We get asked every spring for a lawn roller, by people who have just sown grass or laid turf and have only their own muscles to use. I'd like us to make one that they weight at home with water or dry sand. Carried empty it should be 12 kg at most, and with water in it at least 45 kg. It should press a lane at least 400 mm wide, go through a 650 mm side gate and take up no more than 1.1 m of shed floor with the handle down. Hands will be 700 to 850 mm above the ground. Filling is from a bare hose end, 19 mm across, and it mustn't drip afterwards.

Reckon on a 300 N push or pull at the grip, with 120 N sideways on top when someone drags it round full of sand. It lives in wet grass, grit and damp sheds, and gets drained before frost. Mud shouldn't ride round on it more than 10 mm thick, and nothing on the rolling surface should stand proud by more than 1.5 mm, or it'll mark new turf.

We'd build 15,000 a year. We're a sheet-metal and tube shop with a paint line. Nobody here has time to grind or dress welds, and any moulded bits have to come out of plain two-part tools. It ships in pieces, none longer than 650 mm, and the buyer puts it together with two ordinary spanners of the same size.

# The design

**What 12 kg and 45 kg ask for**

The ballast must supply at least 33 kg, so the drum needs 33 litres or more. Water sets the volume and sand sets the loads. While rolling, the ballast rests on the ground through the shell, so the frame carries only push, steering and its own weight.

The worst frame case is a 300 N pull with 120 N sideways at the grip. The pull puts 150 N on each side. The side force turns the roller about the vertical, and the two bearings resist that as a couple.

**Drum size and make-up**

I take a drum 336 mm in diameter and 500 mm wide. Inside it is 333 mm by 497 mm, which gives about 43 litres after the rounded shoulders and the axle. A 300 mm drum of the same width would hold about 34 litres and weigh some 44 kg full, which is too little. The 30 mm shoulders keep the ends from cutting turf and leave 440 mm of flat lane.

A rolled sheet with two end caps needs 2 x 1,056 mm of girth weld and a 500 mm lengthwise weld, whose undressed bead would mark the lawn once a turn. Two deep cups need one girth weld of 1,056 mm. At 15,000 a year the press tools are justified, so both halves are drawn from 1.52 mm DC01 steel. Each needs a blank of about 660 mm, nearly twice the cup's diameter, so it takes a draw and a redraw.

**A seam that locates itself**

Butting two thin rims would need them aligned all round before welding. An inward step would hide the lap, but the weld filling it would need dressing. Instead, one rim is belled outward and the other enters it by 5.5 mm, with 0.3 mm of play a side. The bell's sloping root centres the rim, and a small flare at the mouth leads it in.

The price is a band 7.4 mm wide. On a rim of the drum's full size it would stand one sheet and its play proud: 1.52 + 0.3 = 1.82 mm. Sheet of 1.2 mm would bring that to 1.5 mm, but bending stress in the end faces would rise by (1.52/1.2)², or 1.6 times. I keep the thicker sheet and size the rim and its bell 0.8 mm a side smaller: 1.82 - 0.8 = 1.02 mm, which leaves 0.48 mm for the undressed bead. A ring die draws the plain rim in once the punch is out, and the bead lies in the 4 mm groove between the bell's mouth and the step. A shallow cone, 70 mm across and 3 mm deep, stiffens each end face round the hub.

**An axle with no water seal**

A 15.875 x 1.5 mm steel tube runs right through the drum and is welded to a neck in each end face. The ballast stays outside it, so nothing that turns has to seal. The frame could hang on a 10 mm rod through this tube, but 570 mm of rod weighs 0.35 kg and needs fastenings outside the arms. Two short stub axles weigh under 50 g together and finish flush. In return, the frame must keep the arms from spreading.

Each stub runs in an acetal bush pressed into the tube. The bushes' middles are 528 mm apart, so steering adds 120 x 900 / 528 = 205 N to the 150 N of pull: 355 N. Over 10 x 10 mm of bearing that is 3.6 MPa, modest for slow, dry running. A nylon thrust washer sits between each bush and the stub's collar, and one of the two takes the 120 N endwise. Total end float is 2.4 mm.

**A frame that comes apart**

A one-piece frame would be over 920 mm long, so I split it into two arms and a U-shaped handle, all from 20.637 x 2 mm S235 tube. The arms run straight past the drum, bend 13 degrees inward behind it and carry the handle.

Two round tubes bolted side by side touch only along a line and can rock. So the handle's ends are pressed into hollow saddles that cradle the arms over 80 mm, with two bolts 40 mm apart on each side.

The axle end of each arm is pressed flat, 4 mm thick and 31 mm wide, and the stub is riveted through it. The bush's load acts 13 mm from the flat's middle. With the whole 11.5 mm countersink taken out of the width, the flat sees 355 x 13 / (19.8 x 4² / 6) = 87 MPa, against a yield of 235 MPa.

The grip is 900 mm from the axle. With the axle 169 mm up, the hands can be at any height up to 1,069 mm. An 815 mm reach would take a tenth off the steering load on the bearings and bend the laps less, but it would bring the drum too near a puller's heels. The longer handle still fits the shed limit. At a slope of 15 degrees its grip would be straight for only 138 mm, too short for two hands, so arms and handle slope in by 13 degrees, which leaves 187 mm.

**Mud and spreading arms**

A steel strip, 578 x 30 x 3.04 mm, is bolted across both arms. Because the arms pivot on the drum's own axis, the gap is the same at every handle angle: 4.3 mm over the seam and 5.3 mm over the flat of the shell. A straight edge couldn't follow the rounded shoulders, and its gap would pass 10 mm over the last 14 mm at each end. So the strip's ends are stamped to that curve and reach 40 mm further in, which keeps the gap at about 5 mm round the shoulders. The strip also ties the arms together. Slots at its ends let the buyer set the end float before tightening.

**Filling and draining**

The port is a 22.4 mm neck, 110 mm from the axis, so a 19 mm hose leaves room for air to escape. It is formed 4 mm outward, so no lip stands inside to trap water. Before frost, all but about 3.4 litres runs out with the port lowest, and the rest when the drum is tipped onto that end. An EPDM plug is squeezed in it by 0.5 mm a side. Half a metre of water pushes on the plug with only 0.005 x 394 = 2 N.

**How it is made and bought**

The arms and handle are cut, bent and pressed, the axle tube is sawn and reamed, and the scraper is stamped. The stubs are cold headed and zinc plated. Bushes are injection moulded and plugs compression moulded, both in two-part tools. Steel parts get 80 micrometres of powder, with the bush seats and stub journals masked.

Bought parts are six M6 x 40 bolts and locknuts, all with 10 mm hexagons, their washers, and the two thrust washers.

**Order of assembly**

1. Put the axle tube into the port half, add the plain half, weld the girth and both necks, leak test at 0.1 bar and coat.
2. Rivet a stub into each arm and coat.
3. Press in the bushes.
4. The buyer puts a thrust washer on each stub, slides the stubs into the bushes and bolts the scraper on loosely.
5. The handle goes onto the arms with four bolts at 3 N m. The buyer sets the float, tightens the scraper and pushes in the plug.

**Check against the brief**

- Empty mass, 12 kg at most: met, about 11.1 kg.
- Mass with water, at least 45 kg: met, about 54 kg brim-full; 47 kg when filled lying down, to be weighed. With sand at 1.6 kg/l it is about 80 kg, but a safe way to fill it is still open.
- Lane, at least 400 mm: met, 440 mm flat.
- Gate, 650 mm: met, 578 mm over the scraper.
- Shed length, 1.1 m: met, 1.07 m.
- Hands at 700 to 850 mm: met.
- Hose, 19 mm: met, 22.4 mm bore.
- Mud, 10 mm at most: met, 5.3 mm over the flat lane and about 5 mm round the shoulders.
- Proud by 1.5 mm at most: met by the sheet at the seam, 1.02 mm; the bead may add 0.48 mm, to be tested.
- Longest piece, 650 mm: met, 578 mm.
- Two spanners of one size: met for size, 10 mm; not for tightening, until the tubes have sleeves or the buyer a proved rule.
- No weld dressing: not shown until the seam's bead keeps within its 0.48 mm as welded; if it can't, rim and bell must be sized smaller.
- Two-part moulds: met, the bush tapers 0.5 degrees inside and out, and the rubber plug's bead, 0.3 mm a side, strips out.
- 300 N with 120 N sideways: to be tested. I estimate 130 to 220 MPa at the saddle's upper bolt hole against a yield of 235, so the margin there is thin. If the hole yields, or cracks under repeated steering, the saddle needs a thicker wall.
- No drips: missed by a full drum left in the sun, until the plug can vent; otherwise to be tested, on every drum before coating and with the plug fitted on samples.
- Wet, grit and damp storage: missed inside the drum, otherwise to be tested. The drum is bare inside and will rust if left wet, as it may be from spring to frost. It needs a coating inside, still to be chosen, before release.

Other trade-offs remain. With hands at 850 mm there is about 410 mm between grip and drum; an 815 mm reach would leave only 270 mm, which is short for someone pulling. A brim-full drum left in the sun may reach an estimated 0.5 bar and push the plug out, so its roof needs a slit that holds 0.1 bar and vents well below 0.5. Filling to the top means standing the drum on end and then tipping its full weight down. So the port sits 110 mm from the axis, and water goes in with the drum lying down: 36 litres up to the neck's lower edge, or 11.1 + 36 = 47 kg. At 75 mm it would take under 32 litres, or 43 kg, which is too little. Dry sand won't run in sideways and still goes in on end, but the bush stands 20 mm beyond the end face, so the drum can't stand there by itself. Sand filling stays open until we have a stand that holds it and lets two people lower the 80 kg safely. The bolts bear on unsleeved tube, which is why their torque is low. Ordinary spanners don't show 3 N m, and a new locknut may take that much just to turn, so the tubes need sleeves or the buyer a tightening rule that we've proved.

**Next**

The plug's slit and the drum's inside coating aren't in the model below, and both hold up the release.

1. Find the slit's length and the roof's thickness by trial on moulded plugs, then redraw the plug.
2. Choose the inside coating, and sleeves or a tightening rule for the bolts. Try the seam's bead height and sand filling, and weigh the drum filled with water lying down.
3. Load the frame and pull it full.

design.py (build123d, millimetres) builds the pieces and their assembly, and ends with product, the parts list, where each made piece names the folder of its shop programs. Its other words: bodies: what moves as one, the first standing still; joins: how the copies of a body hold; joints: a tree, each at 0 in the pose drawn; holds_by: the pair that keeps a setting, or hand, or load; rolls: how it runs on the floor; order: each copy with the way it comes from, and how far; show: about six seconds of the product at work; set: formed after fitting; comes_out: pulls right out; along: threaded on before the wire is fixed; yearly: how many are made in a year; spec: the ratings, loads, sizes and flows of such a product.

FILE: design.py
"""Fillable steel lawn roller: a welded drum on stub axles, with a bolted tubular handle and a scraper."""
from itertools import pairwise
from math import asin, degrees, pi, radians, tan

from build123d import *


# Drum: two deep-drawn cups; the plain half's rim enters the port half's belled one, and the lap is welded
DRUM_D = 336
DRUM_W = 500
DRUM_WALL = 1.52  # 16 gauge sheet
SHOULDER_R = 30
RIM_PLAY = 0.3  # a side; the die sizes the plain rim's outside and the punch the bell's inside
FLARE, FLARE_ANGLE = 0.45, 20  # leads the rim into the bell, and is pinch trimmed flush outside
FLARE_L = FLARE / tan(radians(FLARE_ANGLE))
RIM_SINK = 0.8  # a side; rim and bell are sized smaller than the drum, so that the lap stands less proud
SEAM_H = DRUM_WALL + RIM_PLAY - RIM_SINK
SEAM_W = 7.4
SEAM_GROOVE = 4  # from the bell's mouth to the plain half's step, for the weld
SEAM_R = 3
SEAM_LAP = 5.5  # the rim seats on the bell's sloping root, which centres it
DISH_D = 70  # a shallow cone stiffens each end face round the hub
DISH_DEPTH = 3
DISH_R = 20
HUB_H = 2  # the hub's plunged neck, above the end face
HUB_R = 3

# Fill port: a neck plunged outward under the plug's skirt, so that the drum runs dry
PORT_OFFSET = 110  # high enough to fill the drum lying down
PORT_ANGLE = 15
PORT_D = 22.4
PORT_H = 4
PORT_R = 1.5

# Axle tube, 5/8 inch, welded into both necks; its ends hold the bushes, clear of the welds
AXLE_D = 15.875
AXLE_WALL = 1.5
AXLE_HOLE = AXLE_D + 0.3
SEAT_D = 13.3
SEAT_DEPTH = 11
SEAT_MOUTH_D = 14.1  # leads the bush in and clears its fillet

# Fill plug
PLUG_D = 30
PLUG_H = 11
PLUG_EDGE_R = 1
PLUG_SQUEEZE = 0.5  # a side; the shank is drawn at its free size
PLUG_BEAD_D = 24  # catches behind the neck's rounded root
PLUG_BEAD_L = 1
PLUG_NOSE_D = 20.5  # lead-in
PLUG_NOSE_L = 6
PLUG_CORE_D = 18.5  # hollow from the wet end
PLUG_ROOF = 2.5
PLUG_SKIRT = 1.8  # covers the neck
SKIRT_GAP = 0.6  # to the end face: the head stops on the neck

# Frame tube, 13/16 inch, for arms and handle
TUBE_D = 20.637
TUBE_WALL = 2
BEND_R = 40
SLIT = 0.1
RUN_OUT = 1.2 * TUBE_D  # from a pressed end back to round
DRAIN_D = 4

# Arms
ARM_FLAT_T = 2 * TUBE_WALL
ARM_X = 277  # from the drum's middle to each arm's axis
ARM_TIP = 16  # beyond the axle
ARM_FLAT = 30
ARM_KNEE = 208  # from the axle to the bend
ARM_LEG = 310  # from the bend to the open end
ARM_CHAMFER = 0.5
ARM_DRAIN_AT = 22  # from the axle, at the foot of the bore and facing the drum
SPLAY = 13

# Handle: each end is pressed to a hollow saddle that nests on its arm
REACH = 900  # from the axle to the grip
LAP = 80
LAP_BOLTS = (20, 60)  # from the handle's ends
SADDLE_L = LAP + 2  # room for the arm's end
SADDLE_T = 8  # from the arm to the saddle's back, which stays in line with the leg
SADDLE_BACK_R = 13.7  # the tube keeps its girth
SADDLE_EDGE_R = 3
SADDLE_FOLDS = (-35, 35, 90, 270, 325)  # round the tube: what becomes hollow, edge, back and edge

# Scraper
SCRAPER_L = 578
SCRAPER_W = 30
SCRAPER_T = 3.04
SCRAPER_HORN = 40  # its ends reach this much further in, round the drum's shoulders
SCRAPER_CORNER_R = 3
SCRAPER_AT = 188  # from the axle to its bolts
SCRAPER_SLOT = 9.6  # the arms are drawn up to the drum's end play before the bolts are tightened

# Stub axle: zinc plated, and riveted flush into the arm with its collar drawn against the flat
STUB_D = 10
STUB_L = 24
STUB_CHAMFER = 1.5
STUB_COLLAR_D = 16
STUB_COLLAR_T = 3
STUB_ROOT_R = 0.5
SPIGOT_D = 8
RIVET_HEAD_D = 11.5  # fills a 90 degree countersink

# Bush: pressed into the axle tube, which squeezes its even wall and so its bore straight
BUSH_GRIP = 0.25  # on diameter, under the flange; 0.08 at the tip
BUSH_PLAY = 0.35  # once pressed in; it lets the stub tilt as the frame flexes
BUSH_SEAT_L = 10
BUSH_FLANGE_D = 16
BUSH_FLANGE_T = 1.5
BUSH_CHAMFER = 0.5
BUSH_ROOT_R = 0.4
DRAFT = 0.5

# Thrust washer: black nylon, loose between the bush's flange and the stub's collar
THRUST_BORE, THRUST_D, THRUST_T = 10.5, 16, 1
END_PLAY = 0.6  # at each of its faces
THRUST_AT = ARM_X - ARM_FLAT_T / 2 - STUB_COLLAR_T - END_PLAY - THRUST_T
AXLE_L = 2 * (THRUST_AT - END_PLAY - BUSH_FLANGE_T)

# Fasteners: ISO 4017 M6 bolts, ISO 7089 washers, ISO 10511 locknuts; 3 N m, which the arm's tube bears
BOLT_D = 6
BOLT_L = 40
BOLT_HOLE = 6.6
BOLT_POINT = 0.6
HEX_AF = 10
HEX_CHAMFER = 0.7
HEAD_H = 4
NUT_HEX_H = 5.2
NUT_H = 7
NUT_RING_D = 9.4
WASHER_BORE, WASHER_D, WASHER_T = 6.4, 12, 1.6

# Places in the frame's plane: X along the axle, -Y toward the grip. LEG has the left arm's leg along its -Y.
LEG = Location((-ARM_X, -ARM_KNEE), SPLAY)
HANDLE_END = (LEG * Pos(-SADDLE_T, LAP - ARM_LEG)).position
HANDLE_DEPTH = REACH + HANDLE_END.Y
GRIP_X = -HANDLE_END.X - HANDLE_DEPTH * tan(radians(SPLAY))
SADDLES = [Rot(Y=turn) * Location((HANDLE_END.X, HANDLE_DEPTH), SPLAY) * Rot(X=90) for turn in (0, 180)]  # about the grip's middle

# The drum stands on its seam and the grip lies on the ground
AXLE_Z = DRUM_D / 2 + SEAM_H
TILT = degrees(asin((AXLE_Z - TUBE_D / 2) / REACH))

ON_FLOOR = (Align.CENTER, Align.CENTER, Align.MIN)


def make_cup(*rim):
    """A drum half from the given rim's corners on: the middle of the seam on z = 0, the end face up."""
    depth, neck_r = DRUM_W / 2, AXLE_HOLE / 2 + DRUM_WALL
    with BuildPart() as cup:
        with BuildSketch(Plane.XZ):
            with BuildLine():
                FilletPolyline(*rim, (DRUM_D / 2, depth), (DISH_D / 2, depth), (neck_r, depth - DISH_DEPTH), (neck_r, depth + HUB_H),
                               radius=[SEAM_R] * (len(rim) - 1) + [SHOULDER_R, DISH_R, HUB_R])
                offset(amount=DRUM_WALL, side=Side.LEFT)
            make_face()
        revolve(axis=Axis.Z)
    return cup.part


def make_plain_half():
    radius, step = DRUM_D / 2, SEAM_W / 2 + SEAM_GROOVE
    return make_cup((radius - RIM_SINK, SEAM_W / 2 - SEAM_LAP), (radius - RIM_SINK, step), (radius, step + 2 * RIM_SINK))


def make_port_half():
    radius, depth, neck_r = DRUM_D / 2, DRUM_W / 2, PORT_D / 2 + DRUM_WALL
    with BuildPart() as half:
        add(make_cup((radius + SEAM_H, -SEAM_W / 2), (radius + SEAM_H, SEAM_W / 2 - 2 * SEAM_H), (radius, SEAM_W / 2)))
        with Locations((0, 0, -SEAM_W / 2)):
            Cone(radius + SEAM_H - DRUM_WALL + FLARE, radius + SEAM_H - DRUM_WALL, FLARE_L, align=ON_FLOOR, mode=Mode.SUBTRACT)
        with Locations((PORT_OFFSET, 0)):
            Hole(neck_r + PORT_R)
        with BuildSketch(Plane((PORT_OFFSET, 0, depth), x_dir=(1, 0, 0), z_dir=(0, -1, 0))):
            with BuildLine():
                FilletPolyline((neck_r + 2 * PORT_R, 0), (neck_r, 0), (neck_r, PORT_H), radius=PORT_R)
                offset(amount=DRUM_WALL, side=Side.LEFT)
            make_face()
        revolve(axis=Axis((PORT_OFFSET, 0, 0), (0, 0, 1)))
    return half.part


def make_axle_tube():
    with BuildPart() as tube:
        Cylinder(AXLE_D / 2, AXLE_L)
        Hole(AXLE_D / 2 - AXLE_WALL)
        with Locations(*tube.faces().filter_by(Plane.XY)):
            CounterSinkHole(SEAT_D / 2, SEAT_MOUTH_D / 2, SEAT_DEPTH, counter_sink_angle=90)
    return tube.part


def make_fill_plug():
    """The drum's end face is z = 0."""
    shank_r = PORT_D / 2 + PLUG_SQUEEZE
    skirt_r = PLUG_D / 2 - PLUG_SKIRT
    tip_z = -PLUG_BEAD_L - PLUG_NOSE_L
    roof_z = PLUG_H - PLUG_ROOF
    with BuildPart() as plug:
        with BuildSketch(Plane.XZ) as section:
            with BuildLine():
                Polyline((0, PLUG_H), (PLUG_D / 2, PLUG_H), (PLUG_D / 2, SKIRT_GAP), (skirt_r, SKIRT_GAP), (skirt_r, PORT_H), (shank_r, PORT_H),
                         (shank_r, 0), (PLUG_BEAD_D / 2, -PLUG_BEAD_L), (PLUG_NOSE_D / 2, tip_z),
                         (PLUG_CORE_D / 2, tip_z), (PLUG_CORE_D / 2, roof_z), (0, roof_z), close=True)
            make_face()
            fillet(section.vertices().group_by(Axis.Y)[-1].sort_by(Axis.X)[-1], PLUG_EDGE_R)
        revolve(axis=Axis.Z)
    return plug.part


def make_bush():
    """The flange stands on z = 0 and the seat hangs below it."""
    with BuildPart() as bush:
        with BuildSketch():
            Circle((SEAT_D + BUSH_GRIP) / 2)
        extrude(amount=-BUSH_SEAT_L, taper=DRAFT)
        chamfer(bush.edges().sort_by(Axis.Z)[0], BUSH_CHAMFER)
        Cylinder(BUSH_FLANGE_D / 2, BUSH_FLANGE_T, align=ON_FLOOR)
        fillet(bush.faces().filter_by(Plane.XY).sort_by(Axis.Z)[1].inner_wires()[0].edges(), BUSH_ROOT_R)
        with BuildSketch(Plane.XY.offset(BUSH_FLANGE_T)):
            Circle((STUB_D + BUSH_PLAY + BUSH_GRIP) / 2)
        extrude(amount=-BUSH_FLANGE_T - BUSH_SEAT_L, taper=DRAFT, mode=Mode.SUBTRACT)
    return bush.part


def stub_journal():
    """The collar stands on z = 0 and the journal above it."""
    with BuildPart() as stub:
        Cylinder(STUB_COLLAR_D / 2, STUB_COLLAR_T, align=ON_FLOOR)
        Cylinder(STUB_D / 2, STUB_COLLAR_T + STUB_L, align=ON_FLOOR)
        chamfer(stub.edges().sort_by(Axis.Z)[-1], STUB_CHAMFER)
        fillet(stub.faces().filter_by(Plane.XY).sort_by(Axis.Z)[1].inner_wires()[0].edges(), STUB_ROOT_R)
    return stub.part


def rivet():
    """The stub's spigot as set, and so the arm's countersunk hole: from z = 0 down through the flat."""
    with BuildPart() as spigot:
        with BuildSketch():
            Circle(SPIGOT_D / 2)
        extrude(amount=-ARM_FLAT_T)
        with Locations((0, 0, -ARM_FLAT_T)):
            Cone(RIVET_HEAD_D / 2, SPIGOT_D / 2, (RIVET_HEAD_D - SPIGOT_D) / 2, align=ON_FLOOR)
    return spigot.part


def make_stub_axle():
    with BuildPart() as stub:
        add([stub_journal(), rivet()])
    return stub.part


def flat_end():
    """A tube's end pressed shut across X, from z = 0 up to where it is round again."""
    width = pi * (TUBE_D - TUBE_WALL) / 2 + TUBE_WALL
    with BuildPart() as end:
        with BuildSketch():
            SlotOverall(width, ARM_FLAT_T, rotation=90)
        extrude(amount=ARM_FLAT)
        for inset, mode in ((0, Mode.ADD), (TUBE_WALL, Mode.SUBTRACT)):  # the outside, then the bore, which closes to a slit
            with BuildSketch(Plane.XY.offset(ARM_FLAT)):
                SlotOverall(width - 2 * inset, max(ARM_FLAT_T - 2 * inset, SLIT), rotation=90)
            with BuildSketch(Plane.XY.offset(ARM_FLAT + RUN_OUT)):
                Circle(TUBE_D / 2 - inset)
            loft(mode=mode)
    return end.part


def saddle_end():
    """A tube's end with its +X side pressed in to the arm's radius, from z = 0 up to where it is round again."""
    round_again = Plane.XY.offset(SADDLE_L + RUN_OUT)
    with BuildPart() as end:
        for inset, mode in ((0, Mode.ADD), (TUBE_WALL, Mode.SUBTRACT)):  # the outside, then the bore
            with BuildSketch(Plane.XY.offset(SADDLE_L)) as crescent:
                with Locations((SADDLE_BACK_R - TUBE_D / 2, 0)):
                    Circle(SADDLE_BACK_R - inset)
                with Locations((SADDLE_T, 0)):
                    Circle(TUBE_D / 2 + inset, mode=Mode.SUBTRACT)
                fillet(crescent.vertices(), SADDLE_EDGE_R - inset)
            extrude(amount=-SADDLE_L, mode=mode)
            arcs = [Edge.make_circle(TUBE_D / 2 - inset, round_again, *span) for span in pairwise(SADDLE_FOLDS)]
            add(Solid.make_loft([crescent.sketch.wire(), Wire(arcs)]), mode=mode)
    return end.part


def bent_tube(*corners):
    """Frame tube along a path with rounded corners."""
    with BuildPart() as tube:
        with BuildLine() as path:
            FilletPolyline(*corners, radius=BEND_R)
        with BuildSketch(Plane(corners[0], x_dir=(0, 0, 1), z_dir=corners[1] - corners[0])):
            Circle(TUBE_D / 2)
            Circle(TUBE_D / 2 - TUBE_WALL, mode=Mode.SUBTRACT)
        sweep(path=path.wire())
    return tube.part


def make_arm():
    """The left arm, with the axle at its origin; turned over, it is the right arm."""
    leg = Pos(ARM_X, 0) * LEG
    with BuildPart() as arm:
        add(bent_tube(Vector(0, ARM_TIP - ARM_FLAT - RUN_OUT), leg.position, (leg * Pos(0, -ARM_LEG)).position))
        chamfer(arm.faces().sort_by(Axis.Y)[0].outer_wire().edges(), ARM_CHAMFER)
        with Locations(Plane.XZ.offset(-ARM_TIP)):
            add(flat_end())
        with Locations(Plane.YZ.offset(ARM_FLAT_T / 2)):
            add(rivet(), mode=Mode.SUBTRACT)
        with Locations(Plane.YZ * Pos(-ARM_DRAIN_AT, 0)):
            Cylinder(DRAIN_D / 2, TUBE_D, align=ON_FLOOR, mode=Mode.SUBTRACT)
        with Locations((0, -SCRAPER_AT)):
            Hole(BOLT_HOLE / 2)
        with Locations(*[leg * Pos(0, LAP - ARM_LEG - at) for at in LAP_BOLTS]):
            Cylinder(BOLT_HOLE / 2, 2 * TUBE_D, rotation=(0, 90, 0), mode=Mode.SUBTRACT)
    return arm.part


def make_handle(pressed=True):
    """The middle of the grip is its origin. Until they are pressed, its ends are round and have no holes."""
    round_from = [(end * Pos(Z=SADDLE_L + RUN_OUT if pressed else 0)).position for end in SADDLES]
    with BuildPart() as handle:
        add(bent_tube(round_from[0], Vector(-GRIP_X, 0), Vector(GRIP_X, 0), round_from[1]))
        if pressed:
            with Locations(*SADDLES):
                add(saddle_end())
                with Locations(*[(0, 0, at) for at in LAP_BOLTS]):
                    Cylinder(BOLT_HOLE / 2, 2 * TUBE_D, rotation=(0, 90, 0), mode=Mode.SUBTRACT)
        with Locations((0, 0, -TUBE_D / 2)):  # a drain under the grip, which lies lowest at rest
            Cylinder(DRAIN_D / 2, TUBE_D / 2, mode=Mode.SUBTRACT)
    return handle.part


def make_scraper():
    """The +Y edge follows the drum's outline, round both shoulders."""
    gap = SCRAPER_AT - SCRAPER_W / 2 - DRUM_D / 2
    with BuildPart() as scraper:
        with BuildSketch() as outline:
            with Locations((0, -SCRAPER_W / 2)):
                Rectangle(SCRAPER_L, SCRAPER_W + SCRAPER_HORN, align=(Align.CENTER, Align.MIN))
            with Locations((0, SCRAPER_W / 2)):
                RectangleRounded(DRUM_W + 2 * gap, 3 * SCRAPER_HORN, SHOULDER_R + gap, align=(Align.CENTER, Align.MIN), mode=Mode.SUBTRACT)
            corners = outline.vertices().group_by(Axis.Y)
            fillet([*corners[0], *corners[-1]], SCRAPER_CORNER_R)
            with GridLocations(2 * ARM_X, 0, 2, 1):
                SlotOverall(SCRAPER_SLOT, BOLT_HOLE, mode=Mode.SUBTRACT)
        extrude(amount=SCRAPER_T)
    return scraper.part


def hexagon(height):
    """A bolt's head or a nut's body, with its corners turned off."""
    with BuildPart() as block:
        Cylinder(HEX_AF / 2 + HEX_CHAMFER + 0.1, height, align=ON_FLOOR)
        chamfer(block.edges().filter_by(GeomType.CIRCLE), HEX_CHAMFER)
        with BuildSketch():
            RegularPolygon(HEX_AF / 2, 6, major_radius=False)
        extrude(amount=height, mode=Mode.INTERSECT)
    return block.part


def make_bolt():
    with BuildPart() as bolt:
        add(hexagon(HEAD_H))
        with BuildSketch():
            Circle(BOLT_D / 2)
        extrude(amount=-BOLT_L)
        chamfer(bolt.edges().sort_by(Axis.Z)[0], BOLT_POINT)
    return bolt.part


def make_locknut():
    with BuildPart() as nut:
        add(hexagon(NUT_HEX_H))
        Cylinder(NUT_RING_D / 2, NUT_H, align=ON_FLOOR)
        fillet(nut.edges().sort_by(Axis.Z)[-1], HEX_CHAMFER)
        Hole(BOLT_D / 2)
    return nut.part


def make_washer(bore=WASHER_BORE, outside=WASHER_D, thickness=WASHER_T):
    with BuildPart() as washer:
        Cylinder(outside / 2, thickness, align=ON_FLOOR)
        Hole(bore / 2)
    return washer.part


# The drum's two ends and its port, each with z pointing out along the axle
DRUM = Location((0, 0, AXLE_Z), (-PORT_ANGLE, 0, 0))
LEFT, RIGHT = DRUM * Rot(Y=-90), DRUM * Rot(Y=90)
PORT = LEFT * Pos(PORT_OFFSET, 0, DRUM_W / 2)

# The frame's two sides, and the seats of bolt heads and washers, each with z pointing away from the tube
FRAME = Location((0, 0, AXLE_Z), (TILT, 0, 0))
SIDES = [FRAME, FRAME * Rot(Y=180)]
SCRAPER_HOLES = [FRAME * Pos(x, -SCRAPER_AT) for x in (-ARM_X, ARM_X)]
LAP_HOLES = [side * LEG * Pos(0, LAP - ARM_LEG - at) * Rot(Y=-90) for side in SIDES for at in LAP_BOLTS]
NEAR, FAR = Pos(Z=TUBE_D / 2), Rot(X=180) * Pos(Z=TUBE_D / 2)
HEAD_SEATS = [hole * NEAR * Pos(Z=SCRAPER_T) for hole in SCRAPER_HOLES] + [hole * NEAR * Pos(Z=SADDLE_T) for hole in LAP_HOLES]
WASHER_SEATS = [hole * FAR for hole in SCRAPER_HOLES + LAP_HOLES]

if __name__ == "__main__":
    bush, stub, arm = make_bush(), make_stub_axle(), make_arm()
    bolt, washer, locknut = make_bolt(), make_washer(), make_locknut()
    thrust_washer = make_washer(THRUST_BORE, THRUST_D, THRUST_T)
    assembly = Compound(children=[
        LEFT * make_port_half(),  # Port half-1
        RIGHT * make_plain_half(),  # Plain half-1
        LEFT * make_axle_tube(),  # Axle tube-1
        PORT * make_fill_plug(),  # Fill plug-1
        *[end * Pos(Z=AXLE_L / 2) * bush for end in (LEFT, RIGHT)],  # Bush
        *[end * Pos(Z=THRUST_AT) * thrust_washer for end in (LEFT, RIGHT)],  # Thrust washer
        *[side * Pos(X=-ARM_X) * arm for side in SIDES],  # Arm
        *[side * Pos(X=ARM_FLAT_T / 2 - ARM_X) * Rot(Y=90) * stub for side in SIDES],  # Stub axle
        FRAME * Pos(0, -SCRAPER_AT, TUBE_D / 2) * make_scraper(),  # Scraper-1
        FRAME * Pos(Y=-REACH) * make_handle(),  # Handle-1
        *[seat * bolt for seat in HEAD_SEATS],  # Bolt
        *[seat * washer for seat in WASHER_SEATS],  # Washer
        *[seat * Pos(Z=WASHER_T) * locknut for seat in WASHER_SEATS],  # Locknut
    ])

GREEN = "#0f2622 paint"  # powder coat, outside only; the bush seats and the plated journals are masked
PLUG_PULL = 45
WATER_BAR = 0.1  # the leak test; more than the head of water or sand
PUSH_N, STEER_N = 300, 120  # at the grip; steering skids the sand-filled drum round
GRIP = (FRAME * Pos(Y=-REACH)).position
FRAME_UP = FRAME.z_axis.direction
BOLTING = [{"put": [f"{piece}-{n}"], "from": seat.z_axis.direction * way, "travel": BOLT_L + 10}
           for n, seat in enumerate(HEAD_SEATS, 1) for piece, way in (("Bolt", 1), ("Washer", -1), ("Locknut", -1))]
SCRAPER_BOLTING, HANDLE_BOLTING = BOLTING[:3 * len(SCRAPER_HOLES)], BOLTING[3 * len(SCRAPER_HOLES):]

product = {
    "name": "Lawn roller",
    "yearly": 15000,
    "pieces": {
        "Port half": {"folder": "port_half", "material": "steel DC01", "finish": GREEN},
        "Plain half": {"folder": "plain_half", "material": "steel DC01", "finish": GREEN},
        "Axle tube": {"folder": "axle_tube", "material": "mild steel S235", "finish": GREEN},
        "Fill plug": {"folder": "fill_plug", "material": "rubber EPDM", "finish": "black rubber"},
        "Bush": {"folder": "bush", "material": "acetal (POM)", "finish": "black plastic"},
        "Arm": {"folder": "arm", "material": "mild steel S235", "finish": GREEN},
        "Stub axle": {"folder": "stub_axle", "material": "cold-heading steel C10C", "finish": GREEN, "set": True},  # head and collar are coated with the arm
        "Scraper": {"folder": "scraper", "material": "mild steel S235", "finish": GREEN},
        "Handle": {"folder": "handle", "material": "mild steel S235", "finish": GREEN},
        "Bolt": {"bought": f"ISO4017 M{BOLT_D}x{BOLT_L}", "finish": "zinc steel"},
        "Washer": {"bought": f"ISO7089 M{BOLT_D}", "finish": "zinc steel"},
        "Thrust washer": {"bought": f"nylon washer {THRUST_BORE} x {THRUST_D} x {THRUST_T}", "material": "PA6", "finish": "black plastic"},
        "Locknut": {"bought": f"ISO10511 M{BOLT_D}", "finish": "zinc steel"},
    },
    "bodies": {
        "washers": ["Thrust washer-1", "Thrust washer-2"],  # loose on the one axis about which frame and drum both turn
        "frame": ["Handle-1", "Scraper-1", "Arm-1", "Arm-2", "Stub axle-1", "Stub axle-2", *[step["put"][0] for step in BOLTING]],
        "drum": ["Port half-1", "Plain half-1", "Axle tube-1", "Bush-1", "Bush-2"],
        "plug": ["Fill plug-1"],
    },
    "joins": [
        ["Port half-1", "Plain half-1", "weld"],  # MAG girth fillet on the lap
        ["Axle tube-1", "Port half-1", "weld"],  # MAG ring fillets on the necks
        ["Axle tube-1", "Plain half-1", "weld"],
        ["Bush-1", "Axle tube-1", "press"],
        ["Bush-2", "Axle tube-1", "press"],
        ["Stub axle-1", "Arm-1", "stake"],  # orbital riveting
        ["Stub axle-2", "Arm-2", "stake"],
    ],

    "joints": [
        {"name": "handle", "type": "hinge", "on": "washers", "moves": "frame", "at": [0, 0, AXLE_Z], "axis": [-1, 0, 0],
         "range": [0, 180 + 2 * TILT], "holds_by": "hand"},  # over the top; only the ground stops it, at both ends
        {"name": "drum", "type": "hinge", "on": "washers", "moves": "drum", "at": [0, 0, AXLE_Z], "axis": [1, 0, 0]},
        {"name": "plug", "type": "slide", "on": "drum", "moves": "plug", "at": PORT.position, "axis": [-1, 0, 0], "range": [0, PLUG_PULL],
         "comes_out": True, "holds_by": ["Fill plug-1", "Port half-1"]},
    ],
    "rolls": {"along": [0, 1, 0], "wheels": [["drum", "Port half-1", "Plain half-1"]]},
    "order": [
        {"put": ["Port half-1"]},
        {"put": ["Axle tube-1"], "from": [1, 0, 0], "travel": DRUM_W / 2 + 40},
        {"put": ["Plain half-1"], "from": [1, 0, 0], "travel": DRUM_W / 2 + 40},
        {"group": "left arm", "steps": [{"put": ["Arm-1"]}, {"put": ["Stub axle-1"], "from": [1, 0, 0], "travel": 20}]},
        {"group": "right arm", "steps": [{"put": ["Arm-2"]}, {"put": ["Stub axle-2"], "from": [-1, 0, 0], "travel": 20}]},
        # The welded drum and the riveted arms are coated before the rest goes on
        {"put": ["Bush-1"], "from": [-1, 0, 0], "travel": 40},
        {"put": ["Bush-2"], "from": [1, 0, 0], "travel": 40},
        {"group": "left side", "steps": [{"put": ["@left arm"]}, {"put": ["Thrust washer-1"], "from": [1, 0, 0], "travel": 40}]},
        {"group": "right side", "steps": [{"put": ["@right arm"]}, {"put": ["Thrust washer-2"], "from": [-1, 0, 0], "travel": 40}]},
        {"put": ["@left side"], "from": [-1, 0, 0], "travel": 70},
        {"put": ["@right side"], "from": [1, 0, 0], "travel": 70},
        {"put": ["Scraper-1"], "from": FRAME_UP, "travel": 40},
        *SCRAPER_BOLTING,
        {"put": ["Handle-1"], "from": -FRAME.y_axis.direction, "travel": LAP + 20},
        *HANDLE_BOLTING,
        {"put": ["Fill plug-1"], "from": [-1, 0, 0], "travel": 40},
    ],

    "show": [
        {"move": {"plug": PLUG_PULL}, "seconds": 0.6},
        {"move": {"plug": 0}, "seconds": 0.6},
        {"move": {"handle": 65}, "seconds": 1},
        {"move": {"roll": 700}, "seconds": 1.7},
        {"move": {"roll": 0}, "seconds": 1.7},
        {"move": {"handle": 0}, "seconds": 0.8},
    ],
    "spec": {
        "grams": 11100,
        "loads": [{"on": "Handle-1", "newtons": STEER_N, "way": [1, 0, 0], "at": GRIP},
                  {"on": "Handle-1", "newtons": PUSH_N, "way": FRAME.y_axis.direction, "at": GRIP},
                  {"in": "Port half-1", "bar": WATER_BAR}],
        "flows": [{"of": "water", "bar": WATER_BAR, "in": (PORT * Pos(Z=PLUG_H + 3)).position, "out": (PORT * Pos(Z=-40)).position,
                   "open": {"plug": PLUG_PULL}, "shut": {"plug": 0}, "bore": 19}],
    },
}
